**Background**

We make floor-care machines for a large appliance brand that reopens our price every year. The brand wants a round robot vacuum cleaner for flats with hard floors, short-pile rugs and pets, at 200,000 a year. We are a plastics moulder with a hand assembly line. Our largest press takes pieces up to 400 mm across, and we stock one grade of soft foam.

**Goals**

- Clean in planned lanes, remember what is done, and return to the dock unaided.
- Give 2,000 Pa at the fan, and run 0.9 hours at a full load of 40 W.
- Hold 0.45 litre of dust, up to 0.2 kg.
- Travel at 0.25 m/s or more, and ride over rug edges and flat sills 8 mm high.
- Sweep up to the skirting, and leave no more than 30 mm unswept in a square corner on either side.
- Let the owner empty the dust and clear hair from every brush without tools.
- Have a flat top that gritty wiping does not scratch.

**Constraints**

- Body no more than 370 mm across and 90 mm high; soft bristles may reach further.
- No more than 3.5 kg without dust.
- Notice furniture anywhere along the front half at a push of 5 N or less, and never drive down a stair.
- Use the brand's existing dock. It gives 19 V at two sprung contacts, 70 mm apart and 41 mm behind the point where the machine's nose meets the dock, and guides the machine in with an infrared beacon.
- Meet IEC 60335-2-2.
- Factory cost of 95 euros, with room for a yearly reduction.

# The design

**What 90 mm of height decides**

I size the drives for 3.7 kg, the mass limit plus a full load of dust, which is 36 N on the floor. Height settles the layout. A spinning laser would map the rooms well, but its turret adds nearly 20 mm to a body of about 80, and it costs more than a camera. I use a small camera that looks at the ceiling through the lid. The body comes out at 80.5 mm high and 334 mm across the bumper.

The two drive wheels stand on the centre line, 225 mm apart, so the machine turns on the spot. The roller lies between them, 24 mm behind their axis, and the dust bin fills the rear. Nothing supports the tail, so the heavy parts go forward: battery, wheel motors and fan, with a caster 134 mm ahead of centre. A full bin takes 0.2 × 106/129 = 0.16 kg off the caster, so the nose gets light.

For the top I compare gloss plastic with toughened glass. Plastic would save perhaps 0.3 kg, but grit scratches it. I take 3 mm glass, about 530 g, on foam tape. The ABS round it shrinks more in the cold, by about 151 × 0.00008 × 40 = 0.5 mm on the radius. The gap is 1.1 mm. A plastic island round button and camera would scratch too, so the glass runs on over both. Its paint leaves a clear spot of 8 mm for the lens, and the button is a touch key, whose spring bears on the glass from below.

**Wheels that follow the floor**

Fixed wheels would lose grip whenever the caster or guard rode up on something. Each wheel therefore sits on a trailing arm that drops 28 degrees, or 27 mm. The sleeve round the motor is also the arm's pivot, held by two cradles and a screwed saddle, which saves a shaft. A tension spring pulls the arm's horn with 10 N, 34 mm above the pivot, so it presses the wheel down with 10 × 34/56 = 6 N.

A brushed 370 motor drives each wheel through 12:48, 12:45 and 12:48, which is 60:1. At 80 rpm the 70 mm tyre runs at 0.29 m/s. The motor's 3 mN m becomes about 0.13 N m after losses, or 3.7 N of pull a wheel. If carpet drags with 12 % of the weight, I need 4.4 N from the pair and have 7.4.

An 8 mm sill needs more. With half the weight on each wheel, that is 18 N × 22.3 mm = 0.40 N m, against a peak of 0.56. The motor can do it. Grip is less certain, because the tyre needs a friction of 22.3/27 = 0.83 at the edge. The tread therefore has open blocks, and the caster's cheeks are ramps.

The 6 mm steel axle turns in two sintered bushes. A sideways shove bends it most: 0.8 × 18 = 14 N at the tyre gives 14 × 35/10.7 = 46 MPa across the corners of the 4.5 mm square that carries the wheel. Doubled for the notch at its shoulder, that is 92, against a fatigue limit of about 180 for this steel. Acetal and nylon gears alternate along the train.

**One path for air and dust**

A brushed 385 motor turns the roller at about 1,050 rpm through 8:1. Dirt goes through a throat of 100 × 14 mm into the bin, past a hanging flap. Air rises through mesh, foam and a pleated filter, leaves the bin's lid at 43 × 11 mm, and crosses above the roller to the fan.

I could put the fan beside the bin, but that would take dust room. Ahead of the roller its scroll fits at 32 to 47.5 mm above the floor, with the duct over it and the deck at 71.5. It is a bought brushless blower of 20 W on rubber grommets. Its exhaust passes a foam muffler and leaves through the left flank.

A bin under a top hatch would need a hinge in the glass, so mine slides out at the rear behind a thumb latch. Two gaskets seal it. They use our one foam, at 5 mm thick. Their 1,090 mm² at about 5 kPa press with at most 5.5 N, which seats the bin against its hooks.

Four 18650 cells, two by two, give 14.4 V × 2.6 Ah = 37.4 Wh, which lasts 0.94 hours at 40 W if the cells give their full rating.

**Edges, corners and furniture**

One side brush would be cheaper, but the left corners would stay dirty. I fit two, each with a reach of 80 mm. They sweep 4 mm past the bumper's sides and leave 23 mm in a square corner.

A screw in each hub would call for a tool whenever hair winds round it. The drive's square end is therefore split into two prongs, which snap under the hub's floor. A prong takes about 5.4 N to bend by its 0.3 mm barb. With 45 degree backs and a friction of 0.3, the hub pulls off at about 2 × 5.4 × 1.86 = 20 N.

The bumper covers the front half and moves 4 mm. Two sprung levers hold it out and work a microswitch each. Each 2.7 N spring acts at 16 mm and the lever's tip at 54, so the tips press with 0.8 N each. The tips bear on 45 degree ramps, so a push from the side works a switch too.

Those 4 mm can't absorb a collision gently: ½ × 3.7 × 0.29² = 0.16 J, or 40 N on average. Infrared pairs behind a dark band therefore slow the machine first, and ribs in the bumper's cap land on the housing's nose.

Six sensors look down for stairs. The front two lead the caster's roller by 14 mm, which asks for 0.29²/(2 × 0.014) = 3 m/s² of braking with no delay allowed for. With none at the rear, the machine could back down a stair. The rear two sit beside the bin's bay, 88 mm behind the wheels' axis. The same braking takes 14 mm of that, and the other 74 leave 0.074/0.29 = 0.26 s to react.

**Making 200,000 a year**

This volume pays for steel moulds, so nearly every structural piece is moulded. The chassis is one ABS piece, 330 mm across, which our largest press takes, and it draws straight up and down. Its tall bosses are cored from below to keep the walls even. In the upper housing, the vents and side windows are all cut parallel to the left-right axis, so one slide a flank forms them. The bin is smoke-tinted polycarbonate, so the dust shows. The bumper's shell and cap are PC-ABS for toughness.

The 95 euros decide the drives. For the wheels and brushes I use brushed catalogue motors in place of brushless ones, one pinion for four of them, and one first gear in three gear trains. The flank windows and bumper levers turn over to serve both sides.

Wheel modules, side gearboxes, brush unit, bumper and bin are built aside. The charging pads, power switch, cliff sensors, caster and wheel modules go into the chassis first, then brush unit, fan and ducts, then side drives, front bracket and boards. Leads run above the modules to sockets along the main board's edges. The two leads to the lid lie in loops, so that it can stand on edge while they are plugged in. The bin goes in before the lid, and eight screws from below close the housing. Bumper, roller, guard, side brushes and battery follow.

For service, the roller comes out behind a guard with two finger latches, the side brushes pull off, and the caster's roller snaps out. The battery has its own plug under a hatch with two screws.

**Check against the brief**

- Size: met, 334 mm across and 80.5 high.
- Mass: met, about 3.0 kg.
- Lanes and return to the dock: to be tested. The camera, and two infrared receivers at the nose, are there for it.
- Suction: met by the fan's rating at 14.4 V, with nothing to spare. The pack sinks below that as it empties, so the fan's maker must state the pressure there, or a stronger fan is needed. What is left at the floor is to be tested.
- Run time: not shown. The rated 0.94 hours leave only 4 %, and at 2.8 A the cells give less than their rating. An aged pack will fall short. Cells of more capacity must go into the same bay, and a discharge at 40 W must confirm them.
- Dust: met, roughly 0.55 litre. The light nose with 0.2 kg aboard is to be tested.
- Speed: met, 0.29 m/s.
- Rug edges and sills of 8 mm: missed so far. Grip is the limit, and the side brush hubs clear the floor by only 4 mm and the guard's wires by 3.4, so a narrow sill may catch them. A softer tyre must bring the friction above 0.83, at some cost in wear. Its grade has to be found by trial, and the model below doesn't have it. I also need the brand's narrowest sill.
- Skirting and corners: met, 4 mm past the sides and 23 mm left in a corner.
- Emptying and hair: met without tools for bin and roller, missed so far for the side brushes. The side brushes' hubs come off at about 20 N, and a pull test has to show that rug fringes don't draw them off. Pushing a hub on lifts its drive by up to 0.8 mm and the hub by only 0.2, yet the barbs catch only if the two differ by less than 0.4. At 0.6 apart they miss, so the gear case needs a stop above the drive, which the model lacks. A trial must then show that a firm push snaps the hub home.
- Scratch-proof top: met on the glass, camera and button included, at the price of a sixth of the mass and of a touch key that may cost more than a switch. Missed on the plastic rim, which stands 2 mm above the glass, and 3.5 at the bumper. Will the brand accept a raised rim that scratches?
- Push of 5 N: met straight ahead, at 1.6 N from the springs and no more than 1.6 from the switches. At the bumper's ends I estimate 3 N, to be tested.
- Stairs: to be tested. Backward, the rear sensors leave 0.26 s to react. Forward, the 14 mm leaves little time, and a braking test must set the top speed, which can fall to 0.25 m/s. If that is still too fast, the caster must move back. This test above all holds up the release, and so do the tyre's trial, the pack's discharge, the hubs' two tests and the brand's word on the rim.
- Dock: contacts met. The pads sit 70 mm apart and 41 behind the nose, and are 16 mm long, which covers the bumper's travel.
- IEC 60335-2-2: to be tested. A fuse and a switch sit in the battery's live lead.
- Cost: not costed. The camera, the brushed motors and the shared gears serve it. Parts and labour must be priced before moulds are ordered, and so must the yearly reduction, for which I have no plan yet.

Two more weak spots are mine. A wheel carries about 11 N, of which the spring gives 6 and the module's own weight nearly 1. Above about (11 − 6 − 1) × 56/28 = 8 N of pull, the arm therefore leaves its upper stop and the body rises. If climbs onto a sill show that this costs grip, the spring must be weaker, though it then presses a dropped wheel down less. The floor leaves the pivot only 1 mm to sit lower. The brushed motors will also wear, and their life is untested. An endurance run has to come first, and brushless motors are the dearer way out.

design.py (build123d, millimetres) builds the pieces and their assembly, and ends with product, the parts list, where each made piece names the folder of its shop programs. Its other words: bodies: what moves as one, the first standing still; joins: how the copies of a body hold; joints: a tree, each at 0 in the pose drawn; stops: copies that meet at the end of a range; couples: gears, screws, belts and cables; followers: pushed along until they touch; rolls: how it runs on the floor; springs: their two ends; cables: drawn only; order: each copy with the way it comes from, and how far; show: about six seconds of the product at work; along: threaded on before the wire is fixed; limbs: a latch, tab or flap that bends as part of its piece; yearly: how many are made in a year; spec: the ratings, loads, sizes and flows of such a product; drives: what moves each axis; tools: tool points with their payload. Part 1 of 4:

FILE: design.py
"""Round robot vacuum cleaner with an upward camera. x to its right, y forward, z up from the floor."""
import math
from functools import cache

from build123d import *


# ---- Moulding
WALL, THIN, DRAFT = 2.5, 1.6, 0.6
PILOT = {1.7: 1.3, 2.2: 1.75, 2.6: 2.05, 2.9: 2.3}  # pilot holes of the thread-forming screws
CLEAR = {2.2: 2.4, 2.5: 2.8, 2.6: 2.9, 2.9: 3.2, 3: 3.2}
BOSS = {1.7: 4.4, 2.2: 5, 2.6: 5.8, 2.9: 6.4}
POST_D, WASHER = 5.2, (3.2, 7, 0.5)  # a post for a spring's hook or a grommet, and the washer that caps it

# ---- Outside
BODY_R, BUMPER_R, BUMPER_BORE, PLATE_R, RECESS_R = 165, 167, 162.5, 151, 151.3
FLOOR_Z, SKIRT_Z, FLANK_Z, PLATE_Z, RIM_Z, CAP_Z = 10, 15.5, 19, 77, 79, 80.5
GLASS_T, GLASS_ROOM = 3, 1.1  # the top plate is toughened glass, white on its back
TAPE, TAPE_T, TAPE_SEAT, TAPE_R = (100, 15, 2), 0.8, 0.6, 115  # foam tape in grooves takes up the deck's greater expansion
FLOOR_TOP, DECK_TOP, DECK_Z = FLOOR_Z + WALL, PLATE_Z - GLASS_T, PLATE_Z - GLASS_T - WALL
SPLIT_Y, SPLIT_SLOPE, END_GAP = -7.6, 0.35, 7  # the slanted gap between flank and bumper
NOSE, NOSE_R, NOSE_Z = (0, -3), 157.6, 31  # inner wall behind the bumper, set back for its travel
BUMPER_Z, STRIP_T, BAND_Z, BAND_Y, BAND_T = 18, 3, (26, 66), 11.5, 1.45
TRAVEL, SIDE_TRAVEL, STOP_ANGLES, LIP_Z = 4, 3, range(-40, 41, 10), PLATE_Z + 0.5  # the cap's lip slides on the nose, clear of the glass
VENT_ZS, VENT_H, VENT_SPANS = (26.5, 33.5, 40.5), 2.5, ((8, 15.3), (16.4, 29.7), (30.7, 38.5))  # degrees behind the axle
FLANK_ANGLE, PANE, PANE_Z, PANE_T = 34.3, (22, 15, 3.5), 55.5, 1.2
BUTTON_Y, CAMERA_Y, PORT_D, LENS_D = 113, 66, 9, 7  # the touch key and the camera lie under the glass
BIN_ANGLE, BIN_R, BIN_Z, SEAM_Z, LID_Z, BAFFLE_X = 43, 164.6, 12.7, 48, 67, 70
RIM_RIBS = (BAFFLE_X, SEAM_Z + 0.15), (106, 60)  # x and foot of the ribs that show through the lid

# ---- Wheel modules
WHEEL_R, WHEEL_W, WHEEL_X, RIM_R, LUGS = 35, 18, 112.5, 30.5, 20
CASE_X, PIVOT_Z, DROP = 122.5, 28, 28
WHEEL_MID = WHEEL_X - CASE_X
WHEEL_STAGES = ((0.5, 12, 48), (0.6, 12, 45), (0.8, 12, 48))  # module, pinion, wheel
BRUSH_STAGES = (*WHEEL_STAGES[:2], (0.6, 45, 24))
SIDE_STAGES = ((0.5, 12, 60), (0.5, 10, 62))
SHIFT, PIN_D, PLATE_T, PIN_Z = 0.3, 2, 1.8, 0.7
PLANES = ((2.5, 5), (5.6, 8.9), (9.5, 13.7))  # the gears' faces, from the motor's face
PINION_Z, KNURL = (2.3, 5.5), 0.02  # the motors' shafts end in a straight knurl
DEEP, SHALLOW = 14.2, 9.6  # cover's seat in a three-plane and a two-plane case
SLEEVE_R, SLEEVE_L, AXLE_D, AXLE_SQUARE, AXLE_Z, BUSH = 14.3, 27, 6, 4.5, (-16.5, 15.6), (6, 10, 6)
BUSH_Z = (-9, 3.35)
SHOULDERS, AXLE_CLIP_Z = (BUSH_Z[0] - 0.2, PLANES[2][0]), PLANES[2][1] + 0.1  # a square at each end of the axle
HORN_ANGLE, HORN_R, FINGER_R, FINGER_D, HOOK_Z = 97, 35, 22.2, 5.4, 6
CRADLE_XS, SADDLE_HALF, SADDLE_Z = (97, 119.3), 17, 46
ANCHOR_Y, SPRING_D, SPRING_WIRE = -47, 7.5, 0.7
# the catalogue motors 370, 385 and 320: can, length, shaft, shaft's length, screw pitch, thread, front boss and its height
MOTOR_370, MOTOR_385, MOTOR_320 = (24.4, 30.8, 2, 8, 17, 3, 6.4, 1.6), (27.7, 37.8, 2.3, 8, 16, 2.5, 10, 2), (24.4, 18, 2, 8, 17, 2.5, 6.4, 1.6)
TERMINAL_X = 8.5


def shafts(stages):
    """Places of a gear train's shafts along its line, from the motor."""
    places = [0]
    for module, pinion, wheel in stages:
        places.append(round(places[-1] + module * (pinion + wheel) / 2, 2))
    return places


def polar(r, angle, centre=(0, 0)):
    return centre[0] + r * math.cos(math.radians(angle)), centre[1] + r * math.sin(math.radians(angle))


def both(*points):
    """Points of the right side, and their mirror images."""
    return [(side * x, y) for side in SIDES for x, y in points]


SIDES = (-1, 1)
WHEEL_US, BRUSH_US, SIDE_US = shafts(WHEEL_STAGES), shafts(BRUSH_STAGES), shafts(SIDE_STAGES)
# the gear cases' outlines are belts round these circles
WHEEL_CASE = [(0, -8.5, 6.3), (WHEEL_US[3], 0, 22.2), (0, 8.5, 6.3)]
BRUSH_CASE = [(0, 0, 14), (BRUSH_US[2], 0, 16.4), (BRUSH_US[3], 0, 10.2), (BRUSH_US[2], 0, 16.4)]
SIDE_CASE = [(0, 0, 13.4), (SIDE_US[1], 0, 17.8), (SIDE_US[2], 0, 18.2), (SIDE_US[1], 0, 17.8)]
ARM_SLOPE = math.degrees(math.asin((WHEEL_R - PIVOT_Z) / WHEEL_US[-1]))
PIVOT_Y = WHEEL_US[-1] * math.cos(math.radians(ARM_SLOPE))
HORN_LEAN = HORN_ANGLE - 90 + ARM_SLOPE
HOOK = polar(HORN_R, 90 - HORN_LEAN, (PIVOT_Y, PIVOT_Z))
WHEEL_SCREWS = [(22.5, -15), (22.5, 15), (80.5, 0)]
SADDLE_SCREWS = [(107, PIVOT_Y + 21), (99, PIVOT_Y - 21)]
DROP_SWITCH = (108, polar(FINGER_R, 90 - HORN_LEAN + DROP)[0] + PIVOT_Y - FINGER_D / 2 - 6.1)

# ---- Roller, side brushes, caster
ROLLER_Y, ROLLER_Z, CORE_R, CORE_HALF, SQUARE, STUB_L = -24, 19.5, 10, 73, 5, 9
BLADE_R, STRIP_R = ROLLER_Z + 0.5, ROLLER_Z + 1  # blades and bristles reach past the floor, which bends them; they are drawn straight
BRISTLE_STRIP, STRIP_PITCH, STRIP_SLANT, CHANNEL_R, CHANNEL_WALL = (2.2, 40), 49, 3, (9.6, 13.2), 1.4  # each strip's backing sits in a channel of the core
ROLLER_PIN, ROLLER_PIN_HEAD, ROLLER_PIN_TIP = (2.96, 16), (5, 1), (2.6, 6.8)  # its knurled tip sits in the idle cap, and its head keeps the idle block on the roller
CHAMBER_R, CHAMBER_XS, BLOCK, BLOCK_X, WIRE_X = 21.5, (-82.5, 77), 12, -76.5, 25
THROAT, THROAT_Z, MOUTH_Y, BAY_Y = (100, 14), 34, -61.1, -62
BRUSH_X, BRUSH_SLOPE, BRUSH_EARS, BRUSH_EAR_R = 79, 32, (85, 170), 25.7
BRUSH_SCREWS = [(6.8, -14.4), (6.8, 14.4), (49.8, -12)]
CHAMBER_SCREWS = both((30, 4.5), (68, -52.5))
CHAMBER_PILOTS = [polar(BRUSH_EAR_R, a, (ROLLER_Y, ROLLER_Z)) for a in BRUSH_EARS]
GUARD_Z, GUARD_YS, LIP_Y, WINDOW_Y = 5.5, (-56, 8), -44.5, -4.5
GUARD_HOOK_XS, GUARD_ARM_X, GUARD_BARB, GUARD_TAB = (47, 55), 30, 1.2, 3  # two tabs at the front, two finger latches at the rear
GUARD_LUG_XS, GUARD_LUG_T = (12, 22), 2  # two rigid lugs at the rear take the pull of a snag
WIRE_D, WIRE_SPAN, WIRE_BEND, WIRE_LEG = 1.2, 46, 1.5, 5.8
WIRE_LEGS = both(*[(WIRE_X, ROLLER_Y + way * WIRE_SPAN / 2) for way in SIDES])
SIDE_AT, SIDE_ANGLE, SIDE_Z, POD_R, BRISTLE_R = (91, 98), 15, 20, 12.5, 80
SIDE_SCREWS, SIDE_MOUNTS = [(4, -14.5), (4, 14.5)], [(30, -20.5), (30, 20.5)]
SIDE_TOP = SIDE_Z + SHALLOW + THIN
SIDE_SNAP = (6.5, 4.6, 12.8)  # heights of the hub's floor, of the drive's barbed tips under it, and of the end of the slot between them; the hub pulls off with about 20 N
ARM_Z, ARM_R, TOUCH_R = 6.3, (14, 24), 62  # the tufts are set 8 degrees downward, and lie on the floor from TOUCH_R out
CASTER_Y, CASTER_R, TRAIL, FORK_R, CASTER_ROOF, STEM_D, STEM_Z, CLIP_Z = 134, 9.5, 5, 16.8, 27.5, 4, (21.5, 38), 36.3
FORK_Z, CHEEK_XS, CHEEK_Z = (10.8, 23), (6.8, 9), 4  # the cheeks are ramps that lift the roller onto a sill
CASTER_AXLE_D, CASTER_BARB, JAW_T, JAW_Z = 3, 0.5, 1.7, 17.5  # roller and axle snap out of the fork for cleaning, with about 25 N
GROOVE_D, GROOVE_W = 3.2, 0.65  # groove for a DIN 6799 clip

# ---- Air path, bin and battery
FAN_AT, FAN_Z, VOLUTE_R, IMPELLER_R, INLET_D = (-34, 35), (32, 47.5), (30, 36.5), 26, 24
FAN_LUGS, LUG_Z, LUG_T = [polar(43, a, FAN_AT) for a in (10, 135, 320)], 35, 1.5
GROMMET, GROMMET_F = (5, 8, 12), 1.8  # bore, groove and flange; each flange's thickness
FAN_POST_Z = LUG_Z + LUG_T + GROMMET_F - 0.5
DUCT_W, DUCT_Z, DUCT_SCREWS = 48, (49.5, 65), [(FAN_AT[0] + x, ROLLER_Y) for x in (-28.5, 28.5)]
OUTLET, OUTLET_Z, FOAM_T = (43, 11), 57.3, 3
GASKET_T, GASKET_W = 5, 3.1  # the bin's gaskets are open-cell polyurethane, 5 kPa at 40 %, and push it back onto its hooks with 5 N; the shop has one foam
EXHAUST_XS, EXHAUST_Y, EXHAUST_T, EXHAUST_Z = (-99.2, -85.4), 21, 1.4, (58, 45.5)  # between wheel well and roller chamber, then low under the receiver
MUFFLER_XS, MUFFLER_YS, EXHAUST_SCREWS = (-130, -124), (-76.2, -55), [(-90, 28), (-114, -44.8)]
MUFFLER = (MUFFLER_YS[1] - MUFFLER_YS[0] - 2 * EXHAUST_T, EXHAUST_Z[1] - EXHAUST_T - FLOOR_TOP, 0.5)  # open-cell foam across the duct
NOZZLE_X, NOZZLE_YS = EXHAUST_XS[1] - EXHAUST_T, (FAN_AT[1] - VOLUTE_R[1], polar(VOLUTE_R[0], 215, FAN_AT)[1])
BIN_X, BIN_FRONT, BIN_WALL, LEDGE_X, BIN_PULL = 90, -64, 2.4, 84, 135
HINGE, KNUCKLE_XS, KNUCKLE_R = (-61, SEAM_Z), (72, 80, 88), 2.9
HINGE_PIN_L, LEAD_IN, GRIP, GRIP_Y, GRIP_DEPTH = 16, (2.7, 4.4), (42, 14, 4), -147, 7  # the grip is a finger recess in the bin's underside
FILTER, FILTER_Y, FLAP_AT, FLAP_X = (110, 56), -106, (-68.6, 44.2), 53
TRUNNION_D, FLAP_NECK, PRONG = 2.7, 2.4, (2.6, 10)  # the flap snaps into its seats, past a prong of that width and length
FRAME_Z, WELL_Z, DOME_X, DOME_Z = SEAM_Z - 1.8, SEAM_Z + 12, 65, 62.5
SEAL_X, SEAL_Y, SEAL_W, SEAL_Z = 61, -140, 4, SEAM_Z + 2.2  # the lid's ribs wall off the clean air, and squeeze a gasket by a quarter
CATCH_R, CATCH_Z, CATCH_HALF, CATCH_BARB = 150, 53.25, 4, 0.8  # the lid snaps into a tab on each wing of the bin
LATCH_W, LATCH_Y, LATCH_SEAT, LATCH_EAR_Z, LATCH_STROKE = 28, (-161.7, -145.2), 50, 52, 3
SCOOP_X, SCOOP_Y, LATCH_HOOK_YS = 11.3, -153.6, (-160.8, -155.2)  # the thumb's scoop; the hooks clear the housing's wall by 0.3 when the bin is pushed home
LATCH_SPRING_Y, LATCH_SCREWS = (SCOOP_Y + LATCH_Y[1]) / 2, both((20.6, -153))
PACK, PACK_Y, PACK_Z = (69, 37, 37), 90.5, 12.6  # four 18650 cells, two by two
BAY, BAY_TOP, HATCH_SCREWS = (73.4, 39), 50.7, [(-44, 75.5), (44, 102.5)]
PLUG_BAY, PLUG_AT, PLUG, PLUG_Z = (10, 34, 57), (18, 63), (9.8, 6.8), 36  # from x, to x, from y: room for the pack's lead, with its socket in the roof

# ---- Fastenings, sensors and boards
TOWERS, TOWER_Z = both((46, 113), (74, 52), (141, -48), (104, -72)), 45
STRIP_ANGLES, STRIP_SCREW_R, STRIP_SLOT = (8, 30, 52, 76), 162.6, 1.4  # the middle pair of screws locates the strip; the others stand in slots along its arc
STRIP_SCREWS = both(*[polar(STRIP_SCREW_R, a) for a in STRIP_ANGLES])
SIDE_EAR, FRONT_EAR = (147.6, 23, 28), (54, 68, 133)  # tip x, from y, to y; from x, to x, tip y
EAR_ROOF, LEAF_L, LEAF_T = BUMPER_Z + 0.8, 23.5, 1.4  # a leaf on each side ear centres the bumper, with 0.4 N a mm and 1.1 % of strain at most
EYE_R, EYE_PITCH, MULLION, EYE_WINDOW = 148.5, 5.8, 3, 6.4
EYES = [*[(*polar(EYE_R, a, NOSE), a) for a in range(48, 133, 14)], (118, 83, 0)]  # x, y and bearing of the infrared pairs behind the band; the last follows walls
DOCK_AT, DOCK_FIN_X, DOCK_WINDOW_XS = (15, 143), 9.6, (11, 23)  # two receivers steer onto the dock
FRONT_ARC, FRONT_END, FRONT_END_Y, HOOD_R, HOOD_H, HOOD_T = (136, 151), 135, 76.5, (140.2, 154.3), 4, 1.4
BRACKET_Z, BRACKET_SCREWS, BRACKET_RESTS = 30, both((24, 117.5)), both((70, 122.5))
LEVER_AT, LEVER_TIP, LEVER_Z, LEVER_SPRING_X, SEAT_Y, BUMP_SWITCH = (26, 141), 80, 35.3, 42, 122, (57, 129.1)
BUMPER_INSIDE = BUMPER_BORE + 0.5 * (LEVER_Z - 3 - BUMPER_Z) / (BAND_Z[1] + 3 - BUMPER_Z)
LEVER_END = (LEVER_TIP - LEVER_AT[0], math.sqrt((BUMPER_INSIDE - 3.7) ** 2 - LEVER_TIP**2) - LEVER_AT[1])
LEVER_BACK, LEVER_STOP, RAMP_ANGLE = -3.5, (47, 142.2), 45  # each tip bears on a ramp in the bumper, so that a blow from the side works it too
FRONT_BOARD_Z, FRONT_POSTS, BUMP_SWITCH_Z = 38.6, both(LEVER_AT, (77, 122.7)), 32.6  # the board keeps the switches on their pegs
CLIFF_R, CLIFF_ANGLES, CLIFF, CLIFF_Z, CLIFF_SCREW = 149.5, (35, 77.5), (12.4, 7), 20.5, 9.2  # the front pair leads the caster by 14
REAR_CLIFF = (106.4, -88.3)  # behind each wheel, between the flank receiver's post and the bin's bay
CLIFF_PANE_T, DIVIDER, TUBE_XS, TUBE_W, CLIFF_END = 1.2, (1.4, 4.3), (5.1, 3.9), 4.8, -8
PAD_AT, PAD_W, PAD_T, PAD_LEG, PAD_TAB = (35, 126), 16, 0.5, 6, 2.5
ROCKER_AT, ROCKER_Z = (124, -66), 15
SWITCH, SWITCH_HINGE, SWITCH_LIFT = (12.8, 6.5, 5.8), (-5.4, 5.3), 12.5
RECEIVER_R, RECEIVER_Z, RECEIVER_KEY_YS = 146, 49, (-15, -13.2)
BOARD_T, MAIN_Z, MAIN_SCREWS = 1.6, 58, [(-24, 78), (-24, 104), (24, 104), (50, 52)]
MAIN_OUTLINE = [(-66, 60), (0, 60), (0, 33), (66, 33), (66, 78), (41, 78), (41, 124), (-41, 124), (-41, 78), (-66, 78)]
SOCKETS = {  # each socket's mouth on the main board's edge, and the bearing that it faces
    "battery": ((41, 84.8), 0), "power switch": ((66, 40), 0), "charging pads": ((-14, 124), 90),
    "fan": ((0, 49), 180), "roller": ((25, 33), 270), "vision": ((11, 33), 270), "front": ((0, 124), 90), "button": ((14, 124), 90),
    "left wheel": ((-66, 69), 180), "left side brush": ((-41, 95), 180), "left cliffs": ((-41, 104.5), 180), "left bump": ((-27, 124), 90), "left receiver": ((-41, 85), 180),
    "right wheel": ((66, 69), 0), "right side brush": ((41, 95), 0), "right cliffs": ((41, 104.5), 0), "right bump": ((27, 124), 90), "right receiver": ((36, 33), 270),
}
KEY_SOCKET, VISION_SOCKET, CAMERA_SOCKET, FRONT_SOCKET, ENCODER_SOCKET, RECEIVER_SOCKET, WELL_X = (10, 105), (8, 4), (27, 24), (0, 131.5), (0, 7), (0, -8.5), 3.4
KEY_Z, KEY_SCREWS, KEY_PROP = 67.5, [(0, 84), (0, 96)], (0, 128)
VISION_AT, VISION, VISION_Z = (33, 4), (50, 40), 66.6
VISION_SCREWS = [(VISION_AT[0] + x, VISION_AT[1] + y) for x in (-21, 21) for y in (-16, 16)]
CAMERA_Z, CAMERA_SCREWS, CAMERA_PINS = 66, both((14, CAMERA_Y)), both((9.8, CAMERA_Y + 5))
CUT, KEEP = Mode.SUBTRACT, Mode.INTERSECT


# ======== Sketches and features
def outline(points, radius=0):
    """A polygon. A third number in a point is that corner's radius."""
    with BuildSketch() as sketch:
        area = sum(a[0] * b[1] - a[1] * b[0] for a, b in zip(points, [*points[1:], points[0]]))
        Polygon(*[p[:2] for p in (points if area > 0 else points[::-1])], align=None)
        for x, y, *own in points:
            if r := own[0] if own else radius:
                fillet(sketch.vertices().sort_by_distance((x, y, 0))[0], r)
    return sketch.sketch


def rect(x0, x1, y0, y1, radius=0):
    return outline([(x0, y0), (x1, y0), (x1, y1), (x0, y1)], radius)


def panel(size, at=(0, 0), grow=0, radius=0):
    """A rectangle about a point; size is width, length and, if given, the corners' radius."""
    w, h = size[0] / 2 + grow, size[1] / 2 + grow
    return rect(at[0] - w, at[0] + w, at[1] - h, at[1] + h, size[2] + grow if len(size) > 2 else radius)


def discs(points, d):
    with BuildSketch() as sketch:
        with Locations(*points):
            Circle(d / 2)
    return sketch.sketch


def disc(d, at=(0, 0)):
    return discs([at], d)


def hull(circles, grow=0):
    """A belt round circles (x, y, radius), taken anticlockwise."""
    ring = [(x, y, r + grow) for x, y, r in circles]
    ways = [math.degrees(math.atan2(b[1] - a[1], b[0] - a[0]) - math.acos((a[2] - b[2]) / math.dist(a[:2], b[:2]))) for a, b in zip(ring, ring[1:] + ring[:1])]
    with BuildSketch() as sketch:
        with BuildLine():
            for k, (a, b) in enumerate(zip(ring, ring[1:] + ring[:1])):
                CenterArc(a[:2], a[2], ways[k - 1], (ways[k] - ways[k - 1]) % 360)
                Line(polar(a[2], ways[k], a), polar(b[2], ways[k], b))
        make_face()
    return sketch.sketch


def slot(a, b, d):
    return hull([(*a, d / 2), (*b, d / 2)])


def twin(sketch):
    """A sketch of the right side, with its mirror image."""
    return sketch + sketch.mirror(Plane.YZ)


def prism(sketch, z0, z1, draft=DRAFT, on=Plane.XY):
    """The sketch, true at z0, drawn out to z1; its sides lean in by the draft."""
    way, solids = math.copysign(1, z1 - z0), []
    for face in sketch.faces():
        solid = Solid.extrude(Pos(Z=z0) * face, (0, 0, z1 - z0))
        if draft:
            sides = [f for f in solid.faces() if f.geom_type != GeomType.PLANE or abs(f.normal_at().Z) < 0.5]
            solid = solid.draft(sides, Plane((0, 0, z0), z_dir=(0, 0, way)), draft)
        solids.append(on.location * solid)
    return Part(Compound(solids).wrapped)


def pad(sketch, z0, z1, draft=DRAFT, on=Plane.XY, within=None, mode=Mode.ADD):
    solid = prism(sketch, z0, z1, draft, on)
    add((solid & within if within else solid).solids(), mode=mode)


def pocket(sketch, z0, z1, draft=DRAFT, on=Plane.XY):
    pad(sketch, z0, z1, draft, on, mode=CUT)


def holes(points, d, z0, z1, on=Plane.XY):
    pocket(discs(points, d), z0, z1, 0, on)


def pilots(points, screw, z0, z1):
    """Drafted pilot holes that open at z0."""
    pocket(discs(points, PILOT[screw] + 0.08), z0, z1)


def bosses(points, screw, z0, z1, depth):
    """Screw bosses from z0 to z1, with pilot holes from the free end."""
    pad(discs(points, BOSS[screw]), z1, z0, -DRAFT)
    pilots(points, screw, z1, z1 + math.copysign(depth, z0 - z1))


def hollow_feet(points, top):
    """The lower part of the chassis' tall bosses, cored from below up to top."""
    pad(discs(points, 8.8), top + 2, FLOOR_TOP, -DRAFT)
    pocket(discs(points, 5.4), top, FLOOR_Z, -DRAFT)


def turned(profile, at=(0, 0)):
    """A profile of (radius, z) revolved about an upright axis."""
    return Pos(*at) * Rot(Z=-90) * Solid.revolve(Plane.XZ * outline(profile).face(), 360, Axis.Z)


ACROSS = Plane.YZ  # sketches in y, z; drawn out along x
REARWARD = Plane.XZ  # sketches in x, z; drawn out along -y


def rear_side(ahead=0):
    """All that lies behind the bumper's gap."""
    edge = [(x, SPLIT_Y + ahead - SPLIT_SLOPE * (x - PLATE_R)) for x in (140, 180)]
    return outline([*edge, (180, -180), (-180, -180), *[(-x, y) for x, y in edge[::-1]]])


def bin_plan(grow=0, front=BIN_FRONT, radius=0):
    """The bin's front, sides and wings, open to the rear."""
    wing = [(x, (grow - x * math.sin(math.radians(BIN_ANGLE))) / math.cos(math.radians(BIN_ANGLE))) for x in (BIN_X + grow, 140)]
    half = [(BIN_X + grow, front + grow, radius), (*wing[0], radius), wing[1], (140, -180)]
    return outline(half + [(-x, *rest) for x, *rest in half[::-1]])


def bin_section(grow=0):
    return bin_plan(grow, radius=1.5) & disc(2 * (BIN_R + grow))


# ======== Frames of the modules
def arm_frame(side):
    """Origin on the wheel motor's face, x toward the axle, z outboard."""
    return Plane((side * CASE_X, PIVOT_Y, PIVOT_Z), (0, *polar(1, 180 - ARM_SLOPE)), (side, 0, 0)).location


def side_frame(side):
    """Origin on the side motor's face, x toward the brush, z down."""
    x, y = polar(-SIDE_US[-1], SIDE_ANGLE, SIDE_AT)
    u, v = polar(1, SIDE_ANGLE)
    return Plane((side * x, y, SIDE_TOP), (side * u, v, 0), (0, 0, -1)).location


def cliff_frames():
    """Origin under each cliff sensor, x toward its screw."""
    spots = [(side, polar(CLIFF_R, a, NOSE), a) for side in SIDES for a in CLIFF_ANGLES]
    spots += [(side, REAR_CLIFF, 90 - BIN_ANGLE) for side in SIDES]  # along the bin's wings
    return [Location((side * x, y, 0), (0, 0, 90 + side * a)) for side, (x, y), a in spots]


def plan(frame, points):
    return [tuple((frame * Pos(*p)).position)[:2] for p in points]


BRUSH_FRAME = Plane((BRUSH_X, *polar(BRUSH_US[-1], BRUSH_SLOPE, (ROLLER_Y, ROLLER_Z))), (0, *polar(-1, BRUSH_SLOPE)), (1, 0, 0)).location
BRUSH_MOUNTS = [polar(BRUSH_EAR_R, 180 + a - BRUSH_SLOPE, (BRUSH_US[-1], 0)) for a in BRUSH_EARS]
WINDOW_FRAME = Plane((*polar(BODY_R, -FLANK_ANGLE), PANE_Z), (*polar(1, 90 - FLANK_ANGLE), 0), (*polar(1, -FLANK_ANGLE), 0))
CATCHES = [Location((x, y, 0), (0, 0, -side * BIN_ANGLE)) for side, (x, y) in zip(SIDES, both(polar(CATCH_R, -BIN_ANGLE)))]  # x along a wing's face, y out of it
TAPES = [Rot(Z=45 + 90 * k) * Pos(0, TAPE_R) for k in range(4)]
RECEIVER_POSTS = both(polar(RECEIVER_R, -FLANK_ANGLE))
RECEIVER_FRAMES = [Location((*at, 0), (0, 0, -side * (90 + FLANK_ANGLE))) for side, at in zip(SIDES, RECEIVER_POSTS)]  # y out through the window
EYE_FRAMES = [Location((x, y, 0), (0, 0, bearing)) for x, y, bearing in EYES]  # x along the line of sight


# ======== Chassis and shells
def plug_bay(grow=0):
    x0, x1, y0 = PLUG_BAY
    return rect(x0 - grow, x1 + grow, y0 - grow, PACK_Y, 1.5 + grow)


def hatch_plan(grow=0):
    ears = [slot((x, y), (x / 2, y), 9 + 2 * grow) for x, y in HATCH_SCREWS]
    return panel((BAY[0] + 4, BAY[1] + 4, 3), (0, PACK_Y), grow) + plug_bay(2 + grow) + ears


def ear_pockets(grow=0):
    (tip, y0, y1), (x0, x1, front_tip) = SIDE_EAR, FRONT_EAR
    play = SIDE_TRAVEL + 0.1 + grow
    return twin(rect(tip - play, 170, y0 - LEAF_L - TRAVEL - 1.2 - grow, y1 + 0.08 + grow) + rect(x0 - play, x1 + play, front_tip - TRAVEL - 0.08 - grow, 165))


@cache
def make_chassis():
    rear = prism(rear_side(0.4), NOSE_Z + 2, FLOOR_Z - 1)
    front_wall = turned([(0, FLOOR_Z + 1), (150.4, FLOOR_Z + 1), (156.4, 21.5), (156.5, 70), (0, 70)], NOSE)
    rear_wall = turned([(0, FLOOR_Z + 1), (155.6, FLOOR_Z + 1), (163.5, 16.2), (163.5, 70), (0, 70)])
    well_x = WHEEL_X - WHEEL_W / 2 - 1.5, CASE_X + DEEP + 4.6
    with BuildPart() as chassis:
        # dish: set back behind the bumper, full size under the flanks
        add(turned([(0, FLOOR_Z), (151, FLOOR_Z), (NOSE_R - 0.15, 21), (NOSE_R, NOSE_Z), (0, NOSE_Z)], NOSE) - rear)
        add(turned([(0, FLOOR_Z), (156, FLOOR_Z), (BODY_R - 0.06, SKIRT_Z), (BODY_R, FLANK_Z), (0, FLANK_Z)]) & rear)
        for frame in cliff_frames():
            pad(frame * panel((*CLIFF, 1), grow=1.7), CLIFF_Z - 2, FLOOR_Z)
        add(turned([(0, FLOOR_TOP), (150, FLOOR_TOP), (155.3, 21.6), (155.45, NOSE_Z + 1), (0, NOSE_Z + 1)], NOSE), mode=CUT)
        add(turned([(0, FLOOR_TOP), (155.3, FLOOR_TOP), (162.4, 17), (162.5, 21), (0, 21)]) & prism(rear_side(-WALL), 22, FLOOR_Z), mode=CUT)
        # bin bay: walls, and a ledge at each side for the bin to slide on
        pad(bin_plan(3.1, BAY_Y) & disc(321.6), FLOOR_Z + 1, LID_Z - 0.5, 0.55, within=rear_wall)
        pocket(bin_plan(0.4, BAY_Y), FLOOR_TOP, LID_Z, -0.55)
        pocket(bin_plan(0.4, BAY_Y) - (disc(304) - rect(-LEDGE_X, LEDGE_X, -170, 0)), FLOOR_TOP, FLOOR_Z - 1, 0)
        pocket(rect(-THROAT[0] / 2 - 4, THROAT[0] / 2 + 4, -63, -57), 23.5, LID_Z, -DRAFT)
        pocket(rect(-BIN_X + 1, BIN_X - 1, -63, -57), 42, LID_Z, -DRAFT)
        # wheel wells and cradles
        pad(twin(rect(well_x[0] - 2.2, well_x[1] + 2.2, -39.7, 28, 3)), FLOOR_Z + 1, 42)
        pocket(twin(rect(*well_x, -37.5, 30, 1)), FLOOR_TOP, 43, -DRAFT)
        for x in CRADLE_XS:
            pad(twin(rect(x, x + WALL, PIVOT_Y - 16.2, PIVOT_Y + SADDLE_HALF)), PIVOT_Z, FLOOR_TOP, -DRAFT)
        add([arm_frame(side) * sleeve_seat() for side in SIDES], mode=CUT)
        thrust = CASE_X + DEEP + THIN + 0.5
        pad(twin(rect(thrust, 145, PIVOT_Y + 2, PIVOT_Y + 7)), NOSE_Z - 0.5, FLOOR_TOP, -DRAFT, within=front_wall)
        swing = [(well_x[0], -37.5), (well_x[1], -37.5), (well_x[1], 44), (thrust - 0.25, 50), (thrust - 0.25, 65.5), (134, 65.5), (CASE_X - 0.4, 58.6), (CASE_X - 0.4, 39.3), (well_x[0], 39.3)]
        pocket(twin(outline(swing, 1)), FLOOR_Z - 1, 22, 0)
        bosses(both(*SADDLE_SCREWS), 2.9, FLOOR_TOP, PIVOT_Z, 9)
        anchors = both((CASE_X + HOOK_Z, ANCHOR_Y))
        pad(twin(rect(CASE_X + HOOK_Z - 0.9, CASE_X + HOOK_Z + 0.9, ANCHOR_Y, -39)), 41, FLOOR_TOP, -DRAFT)
        pad(discs(anchors, 6.6), HOOK[1] - 1.2, FLOOR_TOP, -DRAFT)
        hollow_feet(anchors, HOOK[1] - 10)
        pad(discs(anchors, POST_D), HOOK[1] - 1.2, HOOK[1] + 1.2, 0)
        pilots(anchors, 2.6, HOOK[1] + 1.2, HOOK[1] - 8)
        # battery bay and the hatch's recess
        pad(hatch_plan(2.2), FLOOR_TOP, 16.4)
        pad(panel((*BAY, 2), (0, PACK_Y), 2.2), FLOOR_TOP, BAY_TOP + WALL)
        pad(plug_bay(2), FLOOR_TOP, PLUG_Z + THIN)
        pad(discs(HATCH_SCREWS, BOSS[2.6]), 16, 22)
        pad(disc(2 * FORK_R + 6.4, (0, CASTER_Y)), FLOOR_TOP, CASTER_ROOF + WALL, within=front_wall)
        pocket(hatch_plan(0.25), FLOOR_Z, 14.2)
        pocket(panel((*BAY, 2), (0, PACK_Y)), FLOOR_Z, BAY_TOP)
        for y in (PACK_Y - 8, PACK_Y + 8):
            pad(twin(rect(PACK[0] / 2 + 0.1, BAY[0] / 2 + 1, y - 0.9, y + 0.9)), BAY_TOP, 14.4, 0.55)
        pilots(HATCH_SCREWS, 2.6, 14, 22)
        pocket(plug_bay(), FLOOR_Z, PLUG_Z)
        pocket(panel(PLUG, PLUG_AT, 0.2), PLUG_Z, PLUG_Z + THIN, 0)
        bosses(MAIN_SCREWS[:3], 2.2, BAY_TOP + WALL, MAIN_Z, 5.8)
        bosses(MAIN_SCREWS[3:], 2.2, FLOOR_TOP, MAIN_Z, 8)
        hollow_feet(MAIN_SCREWS[3:], MAIN_Z - 12)
        # caster pocket, side brush pods, pockets for the bumper's ears
        pad(disc(9, (0, CASTER_Y)), CASTER_ROOF + WALL, CLIP_Z - 0.15)
        pocket(disc(2 * FORK_R + 1.8, (0, CASTER_Y)), FLOOR_Z, CASTER_ROOF)
        holes([(0, CASTER_Y)], STEM_D + 0.2, CASTER_ROOF, CLIP_Z)
        pad(discs(both(SIDE_AT), 2 * POD_R + 4.6), FLOOR_TOP, SIDE_Z)
        pocket(discs(both(SIDE_AT), 2 * POD_R), FLOOR_Z, SIDE_Z - 2.2)
        holes(both(SIDE_AT), 11, SIDE_Z - 3, SIDE_Z)
        bosses(both(*plan(side_frame(1), SIDE_MOUNTS)), 2.6, FLOOR_TOP, SIDE_Z, 7.5)
        pad(ear_pockets(2.2), FLOOR_TOP, EAR_ROOF + 2.2, within=front_wall)
        pocket(ear_pockets(), EAR_ROOF, FLOOR_Z - 1, -DRAFT)
        # cliff sensor pockets and windows
        for frame in cliff_frames():
            pad(frame * panel((*CLIFF, 1), grow=1.7), FLOOR_TOP, CLIFF_Z - 2, within=front_wall)
            bosses(plan(frame, [(CLIFF_SCREW, 0)]), 2.2, FLOOR_TOP, CLIFF_Z, 6.5)
            pocket(frame * panel((*CLIFF, 1), grow=0.15), FLOOR_TOP, CLIFF_Z + 1, -DRAFT)
            pocket(frame * panel((*CLIFF, 1.7), grow=-1.2), FLOOR_Z, FLOOR_TOP, 0)
        # openings for the roller, its gear case, the guard's hooks and the pads' legs
        mouth = rect(*CHAMBER_XS, ROLLER_Y - CHAMBER_R, ROLLER_Y + CHAMBER_R) + rect(-95, 0, ROLLER_Y - 6.3, ROLLER_Y + 6.3)
        pocket(mouth + rect(BRUSH_X - 0.4, BRUSH_X + 14.2, ROLLER_Y - 11.5, 4), FLOOR_Z, FLOOR_TOP, 0)
        for y0, y1 in ((GUARD_YS[0] - 0.1, GUARD_YS[0] + 3.4), (GUARD_YS[1] - GUARD_TAB - 3.1, GUARD_YS[1] + 0.1)):
            pocket(twin(rect(GUARD_HOOK_XS[0] - 0.3, GUARD_HOOK_XS[1] + 0.3, y0, y1)), FLOOR_Z, FLOOR_TOP, 0)
        pocket(twin(rect(GUARD_LUG_XS[0] - 0.3, GUARD_LUG_XS[1] + 0.3, GUARD_YS[0] - 0.15, GUARD_YS[0] + GUARD_LUG_T + 0.5)), FLOOR_Z, FLOOR_TOP, 0)
        for x, y in both(*[(PAD_AT[0] + way * (PAD_W / 2 - 0.3), PAD_AT[1]) for way in SIDES]):
            pocket(panel((1.6, PAD_LEG + 0.3), (x, y)), FLOOR_Z, FLOOR_TOP, 0)
        # well of the power switch
        pad(panel((20, 15, 2), ROCKER_AT, 2.2), FLOOR_TOP, ROCKER_Z + 2)
        pocket(panel((20, 15, 2), ROCKER_AT), FLOOR_Z, ROCKER_Z)
        pocket(panel((13.7, 8.5), ROCKER_AT), ROCKER_Z, ROCKER_Z + 2, 0)
        # bosses, ribs, and the deep towers of the housing's screws
        pad(rect(-92, 76, 22, 23.6) + rect(30, 31.6, 23, 53.5), FLOOR_TOP, 17.5)
        bosses(CHAMBER_SCREWS + EXHAUST_SCREWS, 2.6, FLOOR_TOP, ROLLER_Z, 7)
        pad(rect(NOZZLE_X, EXHAUST_XS[1], *NOZZLE_YS), FAN_Z[0] - 0.4, FLOOR_TOP, -DRAFT)  # shuts the exhaust duct under the fan's nozzle
        pad(discs(FAN_LUGS, 7.4), LUG_Z - GROMMET_F, FLOOR_TOP, -DRAFT)
        pad(discs(FAN_LUGS, POST_D), LUG_Z - GROMMET_F, FAN_POST_Z, 0)
        pilots(FAN_LUGS, 2.6, FAN_POST_Z, FAN_POST_Z - 8.2)
        pocket(discs(FAN_LUGS, 4.4), FLOOR_Z, FAN_POST_Z - 10.2)
        bosses(BRACKET_SCREWS, 2.6, FLOOR_TOP, BRACKET_Z, 8)
        pad(discs(BRACKET_RESTS, 3.4), BRACKET_Z, FLOOR_TOP, -DRAFT)
        for frame in RECEIVER_FRAMES:  # a rib carries the board's socket, and keys into its notch
            pad(frame * rect(-0.8, 0.8, RECEIVER_KEY_YS[0] - 1, -2), TOWER_Z - 1, FLOOR_TOP, -DRAFT)
            pad(frame * rect(-0.8, 0.8, RECEIVER_KEY_YS[0], -2), TOWER_Z - 1, RECEIVER_Z)
            pad(frame * rect(-0.7, 0.7, RECEIVER_KEY_YS[0] + 0.1, RECEIVER_KEY_YS[1] - 0.4), RECEIVER_Z, RECEIVER_Z + BOARD_T)
        bosses(RECEIVER_POSTS, 2.6, FLOOR_TOP, RECEIVER_Z, 7.2)
        hollow_feet(RECEIVER_POSTS, RECEIVER_Z - 10)
        pad(discs(TOWERS, 9.6), TOWER_Z + 2, FLOOR_TOP, -DRAFT)
        pocket(discs(TOWERS, BOSS[2.9] + 0.4), TOWER_Z, TOWER_Z + 2, -10)  # flared seats locate the housing's bosses
        pocket(discs(TOWERS, 6.2), TOWER_Z - WALL, FLOOR_Z, -DRAFT)
        holes(TOWERS, CLEAR[2.9], TOWER_Z - WALL, TOWER_Z)
    return chassis.part


def flank_y(angle):
    return -BODY_R * math.sin(math.radians(angle))


def pane_outline(grow=0):
    """The flank window, seen from the side."""
    return panel((PANE[0] * math.cos(math.radians(FLANK_ANGLE)), *PANE[1:]), (flank_y(FLANK_ANGLE), PANE_Z), grow)


def flank(depth):
    """All that lies deeper than that under the window's face."""
    return prism(disc(2 * (BODY_R - 0.65 - depth)), FLANK_Z, LID_Z, 0)


def flank_cores(side):
    """What the slide of one flank fills: the vent slots, the window and its seat."""
    slots = [slot((flank_y(a) - VENT_H / 2, z), (flank_y(b) + VENT_H / 2, z), VENT_H) for z in VENT_ZS for a, b in VENT_SPANS]
    through = prism(pane_outline(-1.5) + slots, side * 110, side * 200, 0, ACROSS) - flank(WALL + 1)
    return through + (prism(pane_outline(0.1), side * 110, side * 200, 0, ACROSS) - flank(PANE_T + 0.03))


@cache
def make_upper_housing():
    rear = prism(rear_side(), FLANK_Z - 1, RIM_Z + 1)
    opening = outline([NOSE, polar(250, 28, NOSE), polar(250, 90, NOSE), polar(250, 138, NOSE)])
    with BuildPart() as housing:
        # inner wall behind the bumper; flanks with the raised rim
        add(turned([(0, NOSE_Z), (NOSE_R, NOSE_Z), (NOSE_R - 0.8, LIP_Z - 0.1), (0, LIP_Z - 0.1)], NOSE) - rear)
        add(turned([(0, FLANK_Z), (BODY_R, FLANK_Z), (BODY_R - 0.85, LID_Z + 0.6, 30), (BODY_R - 2.4, RIM_Z, 2.8), (157, RIM_Z, 3), (PLATE_R, PLATE_Z - 0.1), (0, PLATE_Z - 0.1)]) & rear)
        holes([(0, 0)], 2 * RECESS_R, DECK_TOP, RIM_Z)
        pocket(Sketch() + [place * panel(TAPE, grow=0.5) for place in TAPES], DECK_TOP, DECK_TOP - TAPE_SEAT, 0)
        add(turned([(0, 18), (NOSE_R - 2, 18), (NOSE_R - 3, DECK_Z), (0, DECK_Z)], NOSE), mode=CUT)
        flank_room = turned([(0, 18), (BODY_R - WALL, 18), (BODY_R - WALL - 0.9, LID_Z + 3), (160.4, RIM_Z - WALL, 1), (157.6, RIM_Z - WALL), (153.7, 74.8), (153.6, DECK_Z), (0, DECK_Z)])
        add(flank_room & prism(rear_side(-WALL), 17, RIM_Z), mode=CUT)
        # mouth of the bin bay, opening for the front sensors, vents and windows
        pocket(bin_plan(0.9), 18, LID_Z + 0.4)
        pocket(opening, 18, 56)
        add([solid for side in SIDES for solid in flank_cores(side).solids()], mode=CUT)
        # ribs: over the bin, and the bay's front wall with its notch for the duct
        pad(twin(rect(60, 61.6, -135, -56.5)) + rect(-0.8, 0.8, -145, -56.5), DECK_Z, LID_Z + 0.4)
        pad(rect(EXHAUST_XS[1] + 0.8, BIN_X, -57.2, -55.2), DECK_Z, 44.5)
        pocket(panel((DUCT_W + 2.4, 6), (FAN_AT[0], -56)), 44, DUCT_Z[1] + 0.6)
        # a ring holds the duct down on the fan's gasket; fences keep the leads off the tyres, and the tyres' dirt off the drop switches
        pad(disc(20, FAN_AT) - disc(16.8, FAN_AT), DECK_Z, DUCT_Z[1] + 0.05)
        pad(twin(rect(99.6, 101.6, -38, 26)), DECK_Z, 43)
        pad(twin(rect(99.6, 101.6, 25, 34) + rect(99.6, CASE_X - 1, 32.2, 34)), DECK_Z, 53)
        # bosses for the chassis, the boards and the camera
        bosses(TOWERS, 2.9, DECK_Z, TOWER_Z, 9)
        pocket(discs(TOWERS, 3.4), DECK_TOP, TOWER_Z + 11)
        bosses(VISION_SCREWS, 2.2, DECK_Z, VISION_Z, 6)
        bosses([*KEY_SCREWS, KEY_PROP], 2.2, DECK_Z, KEY_Z, 5.4)
        bosses(CAMERA_SCREWS, 2.2, DECK_Z, CAMERA_Z, 5)
        pad(discs(CAMERA_PINS, 2), DECK_Z, CAMERA_Z - 1.8, 0)
        holes([(0, BUTTON_Y)], 10.5, DECK_Z, DECK_TOP)
        holes([(0, CAMERA_Y)], PORT_D, DECK_Z, DECK_TOP)
    return housing.part


def make_top_plate():
    with BuildPart() as plate:
        pad(disc(2 * (RECESS_R - GLASS_ROOM)), DECK_TOP, PLATE_Z, 0)
        chamfer(plate.edges().group_by(Axis.Z)[-1], 0.3)
    return plate.part


def make_plate_tape():
    return die_cut(panel(TAPE), TAPE_T)


def make_camera_bracket():
    with BuildPart() as bracket:
        pad(panel((36, 15, 3), (0, CAMERA_Y)), CAMERA_Z - 2, CAMERA_Z, 0)
        pad(panel((11.4, 11.4, 1), (0, CAMERA_Y)) - panel((8.8, 8.8), (0, CAMERA_Y)) - panel((7, 8), (0, CAMERA_Y - 5)), CAMERA_Z, CAMERA_Z + 2, 0)
        holes(CAMERA_SCREWS, CLEAR[2.2], CAMERA_Z - 2, CAMERA_Z)
        holes(CAMERA_PINS, 2.15, CAMERA_Z - 2, CAMERA_Z)
    return bracket.part


def make_flank_window():
    """The right one, about its middle, z outward; it turns over for the left."""
    with BuildPart() as window:
        pane = prism(pane_outline(), 110, 200, 0, ACROSS) & (flank(0) - flank(PANE_T))
        add(WINDOW_FRAME.to_local_coords(pane))
    return window.part


# ======== Bumper
def band_plan(grow=0):
    """The dark band seen from the side."""
    return outline([(BAND_Y + 0.2 - grow, BAND_Z[0] - grow, 8), (180, BAND_Z[0] - grow), (180, BAND_Z[1] + 0.01), (BAND_Y - 0.3 - grow, BAND_Z[1] + 0.01)])


def bumper_r(z):
    """The bumper's outer face leans in by a degree."""
    return BUMPER_R - 0.4 - (z - BUMPER_Z) * math.tan(math.radians(1))


def make_bumper():
    low, top = BAND_Z
    with BuildPart() as bumper:
        add(turned([(BUMPER_BORE, BUMPER_Z), (BUMPER_R, BUMPER_Z), (BUMPER_R - 0.1, 22.5), (bumper_r(23.5), 23.5), (bumper_r(top), top), (164.2, top), (164.15, top + 3), (BUMPER_BORE + 0.5, top + 3)]))
        pocket(rear_side(END_GAP), BUMPER_Z - 1, top + 4, -DRAFT)
        recess = turned([(bumper_r(low - 1) - BAND_T, low - 1), (170, low - 1), (170, top), (bumper_r(top) - BAND_T, top)])
        pad(band_plan(0.15), -180, 180, 0, ACROSS, within=recess, mode=CUT)
        # a window for each emitter and receiver; the mullion between them keeps the band's own echo out
        windows = [frame * rect(8, 36, *sorted((side * MULLION / 2, side * (MULLION / 2 + EYE_WINDOW)))) for frame in EYE_FRAMES for side in SIDES]
        pocket(twin(rect(*DOCK_WINDOW_XS, 155, 175)) + windows, 39, top + 4, -DRAFT)
        touch = polar(3.08, RAMP_ANGLE, (LEVER_TIP, LEVER_AT[1] + LEVER_END[1]))
        heel = polar(6, RAMP_ANGLE - 90, touch)
        pad(twin(outline([polar(5, RAMP_ANGLE + 90, touch), heel, polar(3.2, RAMP_ANGLE + 12, heel)])), LEVER_Z + 3.4, BUMPER_Z, -DRAFT)
        pad(discs(STRIP_SCREWS, BOSS[2.2]), BUMPER_Z, 25.4)
        pilots(STRIP_SCREWS, 2.2, BUMPER_Z, 23.8)
    return bumper.part


def make_bumper_band():
    low, top = BAND_Z
    with BuildPart() as band:
        add(turned([(bumper_r(low) - BAND_T + 0.05, low), (bumper_r(low), low), (bumper_r(top), top), (bumper_r(top) - BAND_T + 0.05, top)]))
        pad(band_plan(), -180, 180, 0, ACROSS, mode=KEEP)
    return band.part


def make_bumper_cap():
    foot, lip = BAND_Z[1], LIP_Z
    with BuildPart() as cap:
        add(turned([(164.3, foot), (bumper_r(foot), foot), (bumper_r(foot + 3) - 0.05, foot + 3.5, 12), (163.4, CAP_Z, 2.8), (157.5, CAP_Z, 3), (PLATE_R + 0.5, lip + 1), (PLATE_R + 0.5, lip),
                    (155, lip), (158, CAP_Z - 2.1), (161.5, CAP_Z - 2.1, 1), (163.1, foot + 3.05), (164.25, foot + 3.05)]))
        pocket(rear_side(END_GAP + 0.5), foot - 1, CAP_Z + 1, -DRAFT)
        for angle in STOP_ANGLES:  # ribs that land squarely on the housing's nose at the end of the travel
            pad(Pos(0, NOSE[1] + TRAVEL) * Rot(Z=angle) * rect(-0.7, 0.7, NOSE_R - 0.72, 170), CAP_Z - 1.5, foot + 5, within=turned([(0, foot), (163.6, foot), (162.2, CAP_Z - 2), (0, CAP_Z - 2)]))
    return cap.part

def make_bumper_strip():
    (tip, y0, y1), (x0, x1, front_tip) = SIDE_EAR, FRONT_EAR
    with BuildPart() as strip:
        pad(disc(2 * BUMPER_R) - disc(317.8) - rear_side(END_GAP), BUMPER_Z - STRIP_T, BUMPER_Z, 0)
        pad(twin(rect(tip, 161, y0, y1, 0.5) + rect(x0, x1, front_tip, 151, 1)), BUMPER_Z - STRIP_T, BUMPER_Z, 0)
        end = tip - SIDE_TRAVEL + 0.1
        pad(twin(outline([(tip, y0 + 1), (tip, y0), (end, y0 - LEAF_L + 3), (end, y0 - LEAF_L, 0.5), (end + LEAF_T, y0 - LEAF_L, 0.5), (end + LEAF_T, y0 - LEAF_L + 3), (tip + LEAF_T, y0), (tip + LEAF_T, y0 + 1)])), BUMPER_Z - STRIP_T, BUMPER_Z, 0)
        holes(both(polar(STRIP_SCREW_R, STRIP_ANGLES[-1])), CLEAR[2.2], BUMPER_Z - STRIP_T, BUMPER_Z)
        for angle in STRIP_ANGLES[:-1]:
            pocket(twin(Rot(Z=angle) * slot((STRIP_SCREW_R, -STRIP_SLOT / 2), (STRIP_SCREW_R, STRIP_SLOT / 2), CLEAR[2.2])), BUMPER_Z - STRIP_T, BUMPER_Z, 0)
    return strip.part


def switch_pins(at):
    return [(at[0] + x, at[1]) for x in (-3.25, 3.25)]


def switch_pegs(points, z):
    """Pegs that locate a microswitch, tapered at their tips."""
    pad(discs(points, 1.94), z, z + 3.5)
    pad(discs(points, 1.94 - 7 * math.tan(math.radians(DRAFT))), z + 3.5, z + 5.3, 4)


def make_front_bracket():
    top = BRACKET_Z + 2
    plate = outline([(-80, 120), (-36, 120), (-30, 113.6), (30, 113.6), (36, 120), (80, 120), (80, 160), (-80, 160)], 2) & disc(2 * NOSE_R - 5.6, NOSE)
    with BuildPart() as bracket:
        pad(plate, BRACKET_Z, top, 0)
        holes([(0, CASTER_Y)], 9.3, BRACKET_Z, top)
        holes(BRACKET_SCREWS, CLEAR[2.6], BRACKET_Z, top)
        pad(discs(both(LEVER_AT), 8), top, top + 0.3, 0)
        bosses(FRONT_POSTS, 2.2, top, FRONT_BOARD_Z, 6.4)
        pad(twin(panel((11, 3.6), BUMP_SWITCH)), top, BUMP_SWITCH_Z, 0)
        switch_pegs(both(*switch_pins(BUMP_SWITCH)), BUMP_SWITCH_Z)
        seat = rect(LEVER_SPRING_X - 4.3, LEVER_SPRING_X + 4.3, SEAT_Y - THIN, SEAT_Y + 4) - rect(LEVER_SPRING_X - 2.7, LEVER_SPRING_X + 2.7, SEAT_Y, SEAT_Y + 5)
        pad(twin(seat) + discs(both(LEVER_STOP), 3), top, FRONT_BOARD_Z - 0.3)
    return bracket.part


def front_arc(inner, outer):
    """A band along the nose, which runs on to the wall sensor on the right."""
    return (disc(2 * outer, NOSE) - disc(2 * inner, NOSE)) & outline([(0, FRONT_END_Y), (200, FRONT_END_Y), (200, 200), polar(280, FRONT_END, NOSE), polar(120, FRONT_END, NOSE)])


def make_eye_hood():
    """Opaque: a roof on the front board, with a fin between each emitter and its receiver, and one beside each dock receiver."""
    (inner, outer), foot = HOOD_R, FRONT_BOARD_Z + BOARD_T
    roof = foot + HOOD_H
    fins = twin(rect(DOCK_FIN_X - HOOD_T / 2, DOCK_FIN_X + HOOD_T / 2, 130, 160)) + [frame * rect(-12, 20, -HOOD_T / 2, HOOD_T / 2) for frame in EYE_FRAMES]
    with BuildPart() as hood:
        pad(front_arc(inner, outer), roof, roof + HOOD_T, 0)
        pad(front_arc(inner, inner + HOOD_T), roof, foot)
        pad(fins & front_arc(inner + 0.5, outer), roof, foot)
        pad(discs(FRONT_POSTS, BOSS[2.2] + 0.2), roof, foot)
        pocket(discs(FRONT_POSTS, CLEAR[2.2]), roof + HOOD_T, foot, -DRAFT)
    return hood.part


def make_bumper_lever():
    """About its pivot, alike above and below, so that it turns over for the left side."""
    spring_x = LEVER_SPRING_X - LEVER_AT[0]
    body = disc(8.6) + outline([(0, LEVER_BACK), (LEVER_END[0], LEVER_BACK), (LEVER_END[0], LEVER_BACK + 2.4), (0, LEVER_BACK + 3.4)]) + disc(6, LEVER_END)
    with BuildPart() as lever:
        pad(body, -3, 3, 0)
        holes([(0, 0)], BOSS[2.2] + 0.3, -3, 3)
        holes([LEVER_END], 2.4, -3, 3)
        pad(disc(3.4, (spring_x, 0)), -LEVER_BACK - 0.5, -LEVER_BACK + 3, 0, REARWARD)
    return lever.part


# ======== Gears and gear cases: the motor's axis at the origin, its face on z = 0, the train along x
def teeth(module, count, shift, gap_behind=False):
    """Involute teeth of 20 degrees with backlash. A tooth points along x, or a gap along -x."""
    pitch, pressure = module * count / 2, math.radians(20)
    base, tip, root = pitch * math.cos(pressure), pitch + module * (1 + shift), pitch - module * (1.25 - shift)
    involute = lambda a: math.tan(a) - a
    half = lambda r: math.degrees((math.pi / 2 + 2 * shift * math.tan(pressure) - 0.1) / count + involute(pressure) - involute(math.acos(min(base / r, 1))))
    flank, step = (root, (root + tip) / 2, tip), 360 / count
    with BuildSketch() as sketch:
        with BuildLine():
            for k in range(count):
                angle = k * step + (180 + step / 2 if gap_behind else 0)
                ThreePointArc(*[polar(r, angle - half(r)) for r in flank])
                Line(polar(tip, angle - half(tip)), polar(tip, angle + half(tip)))
                ThreePointArc(*[polar(r, angle + half(r)) for r in flank[::-1]])
                Line(polar(root, angle + half(root)), polar(root, angle + step - half(root)))
        make_face()
    return sketch.sketch


def driven_teeth(stage, shift=-SHIFT):
    return teeth(stage[0], stage[2], shift, gap_behind=True)


def compound_gear(stage, following, plane):
    """The wheel of one stage with the pinion of the next."""
    (z0, z1), top = PLANES[plane], PLANES[plane + 1][1] + 0.3
    with BuildPart() as gear:
        pad(driven_teeth(stage), z0, z1, 0)
        pad(teeth(following[0], following[1], SHIFT), z1, top, 0)
        holes([(0, 0)], PIN_D + 0.1, z0, top)
    return gear.part


def make_first_gear():
    return compound_gear(*WHEEL_STAGES[:2], 0)


def make_second_gear():
    return compound_gear(*WHEEL_STAGES[1:], 1)


def make_side_gear():
    return compound_gear(*SIDE_STAGES, 0)


def axle_square():
    return panel((AXLE_SQUARE, AXLE_SQUARE, 0.5), grow=0.04)


def make_axle_gear():
    z0, z1 = PLANES[2]
    with BuildPart() as gear:
        pad(driven_teeth(WHEEL_STAGES[2]), z0, z1, 0)
        pocket(disc(31) - disc(10.5), z1, z0 + 2.2, 0)
        pocket(axle_square(), z0, z1, 0)
    return gear.part


def make_idler_gear():
    with BuildPart() as gear:
        pad(driven_teeth(BRUSH_STAGES[1]), *PLANES[1], 0)
        pad(disc(5.5), PLANES[1][1], PLANES[1][1] + 0.3, 0)
        holes([(0, 0)], PIN_D + 0.1, 0, DEEP)
    return gear.part


def make_socket_gear():
    z0, z1 = PLANES[1]
    with BuildPart() as gear:
        pad(driven_teeth(BRUSH_STAGES[2], SHIFT), z0, z1, 0)
        pad(disc(11.6), z0, PLATE_T + 0.2)
        pad(disc(10.05), PLATE_T + 0.2, -2.5, 0.55)
        pad(disc(4), z1, SHALLOW + 2.4, 0)
        pocket(panel((SQUARE, SQUARE, 0.6), grow=0.05), -2.5, CORE_HALF + STUB_L - BRUSH_X)  # the roller's stub bottoms here
        pocket(disc(3.2), 0, z0 + 0.5)
    return gear.part


def make_side_output_gear():
    """Its square end is split into two prongs, whose barbs snap under the hub's floor; a pair of slides moulds them."""
    z0, z1 = PLANES[1]
    floor, tip, root = [SIDE_TOP - height for height in SIDE_SNAP]
    face = SQUARE / 2 - 0.1
    with BuildPart() as gear:
        pad(driven_teeth(SIDE_STAGES[1]), z0, z1 - 0.3, 0)
        pad(disc(7), z1 - 0.3, 16.4, 0)
        pad(panel((SQUARE, SQUARE, 0.6)), 16.4, tip)
        pad(twin(outline([(face - 0.3, floor), (face, floor), (face + 0.4, floor + 0.4), (face + 0.4, floor + 0.7), (face - 0.05, tip), (face - 0.3, tip)])), -1.7, 1.7, 0, REARWARD)
        pocket(rect(-1.1, 1.1, -4, 4), tip, root)
        pocket(disc(3.6), z0, 15)
    return gear.part


def pinion(shaft):
    module, count, _ = WHEEL_STAGES[0]
    with BuildPart() as gear:
        pad(teeth(module, count, SHIFT), *PINION_Z, 0)
        holes([(0, 0)], shaft, *PINION_Z)
    return gear.part


def make_pinion():
    return pinion(MOTOR_370[2])


def make_brush_pinion():
    return pinion(MOTOR_385[2])


def motor_holes(motor):
    return [(0, side * motor[4] / 2) for side in SIDES]


def gear_case(circles, motor, depth, pins, screws):
    """Plate, wall, seats for the motor and the gears' pins, bosses for the cover's screws."""
    with BuildPart() as case:
        pad(hull(circles), 0, depth)
        pocket(hull(circles, -THIN - 0.1), PLATE_T, depth, -DRAFT)
        bosses(screws, 2.2, 0, depth, 7)
        for u, (face, _) in zip(pins, PLANES):
            pad(disc(5, (u, 0)), PLATE_T, face - 0.2)
        holes([(u, 0) for u in pins], PIN_D - 0.02, PIN_Z, PIN_Z + 2.8)
        pocket(discs([(u, 0) for u in pins], PIN_D - 0.02), PIN_Z + 2.8, PLANES[2][0], -4)
        holes([(0, 0)], motor[6] + 0.1, 0, PLATE_T)
        holes(motor_holes(motor), CLEAR[motor[5]], 0, PLATE_T)
    return case.part


def gear_cover(circles, depth, pins, screws):
    """Plate with a dust lip, and a seat for each pin in a boss on the outside."""
    faces = [PLANES[1][1] + 0.38] * 2 if depth == SHALLOW else [PLANES[1][1] + 0.5, PLANES[2][1] + 0.38]
    with BuildPart() as cover:
        pad(hull(circles, -0.1) + discs(screws, BOSS[2.2] + 0.4), depth, depth + THIN, 0)
        lip = hull(circles, -THIN - 0.15) - hull(circles, -THIN - 1.15)
        pad(lip - discs(screws, 8), depth, depth - 0.4, 0)
        pad(discs([(u, 0) for u in pins], 4.8), depth + THIN, depth + 4, 0)
        for u, face in zip(pins, faces):  # thrust faces, each with a lead-in for its pin
            pad(disc(4.8, (u, 0)), depth, face, 0.55)
            pocket(disc(PIN_D + 0.8, (u, 0)), face, face + 0.6, 35)
            holes([(u, 0)], PIN_D + 0.02, face, depth + 3.2)
        holes(screws, CLEAR[2.2], depth, depth + THIN)
    return cover.part


def sleeve_seat():
    return prism(disc(2 * SLEEVE_R + 0.4), -0.3, -SLEEVE_L, 0.55)
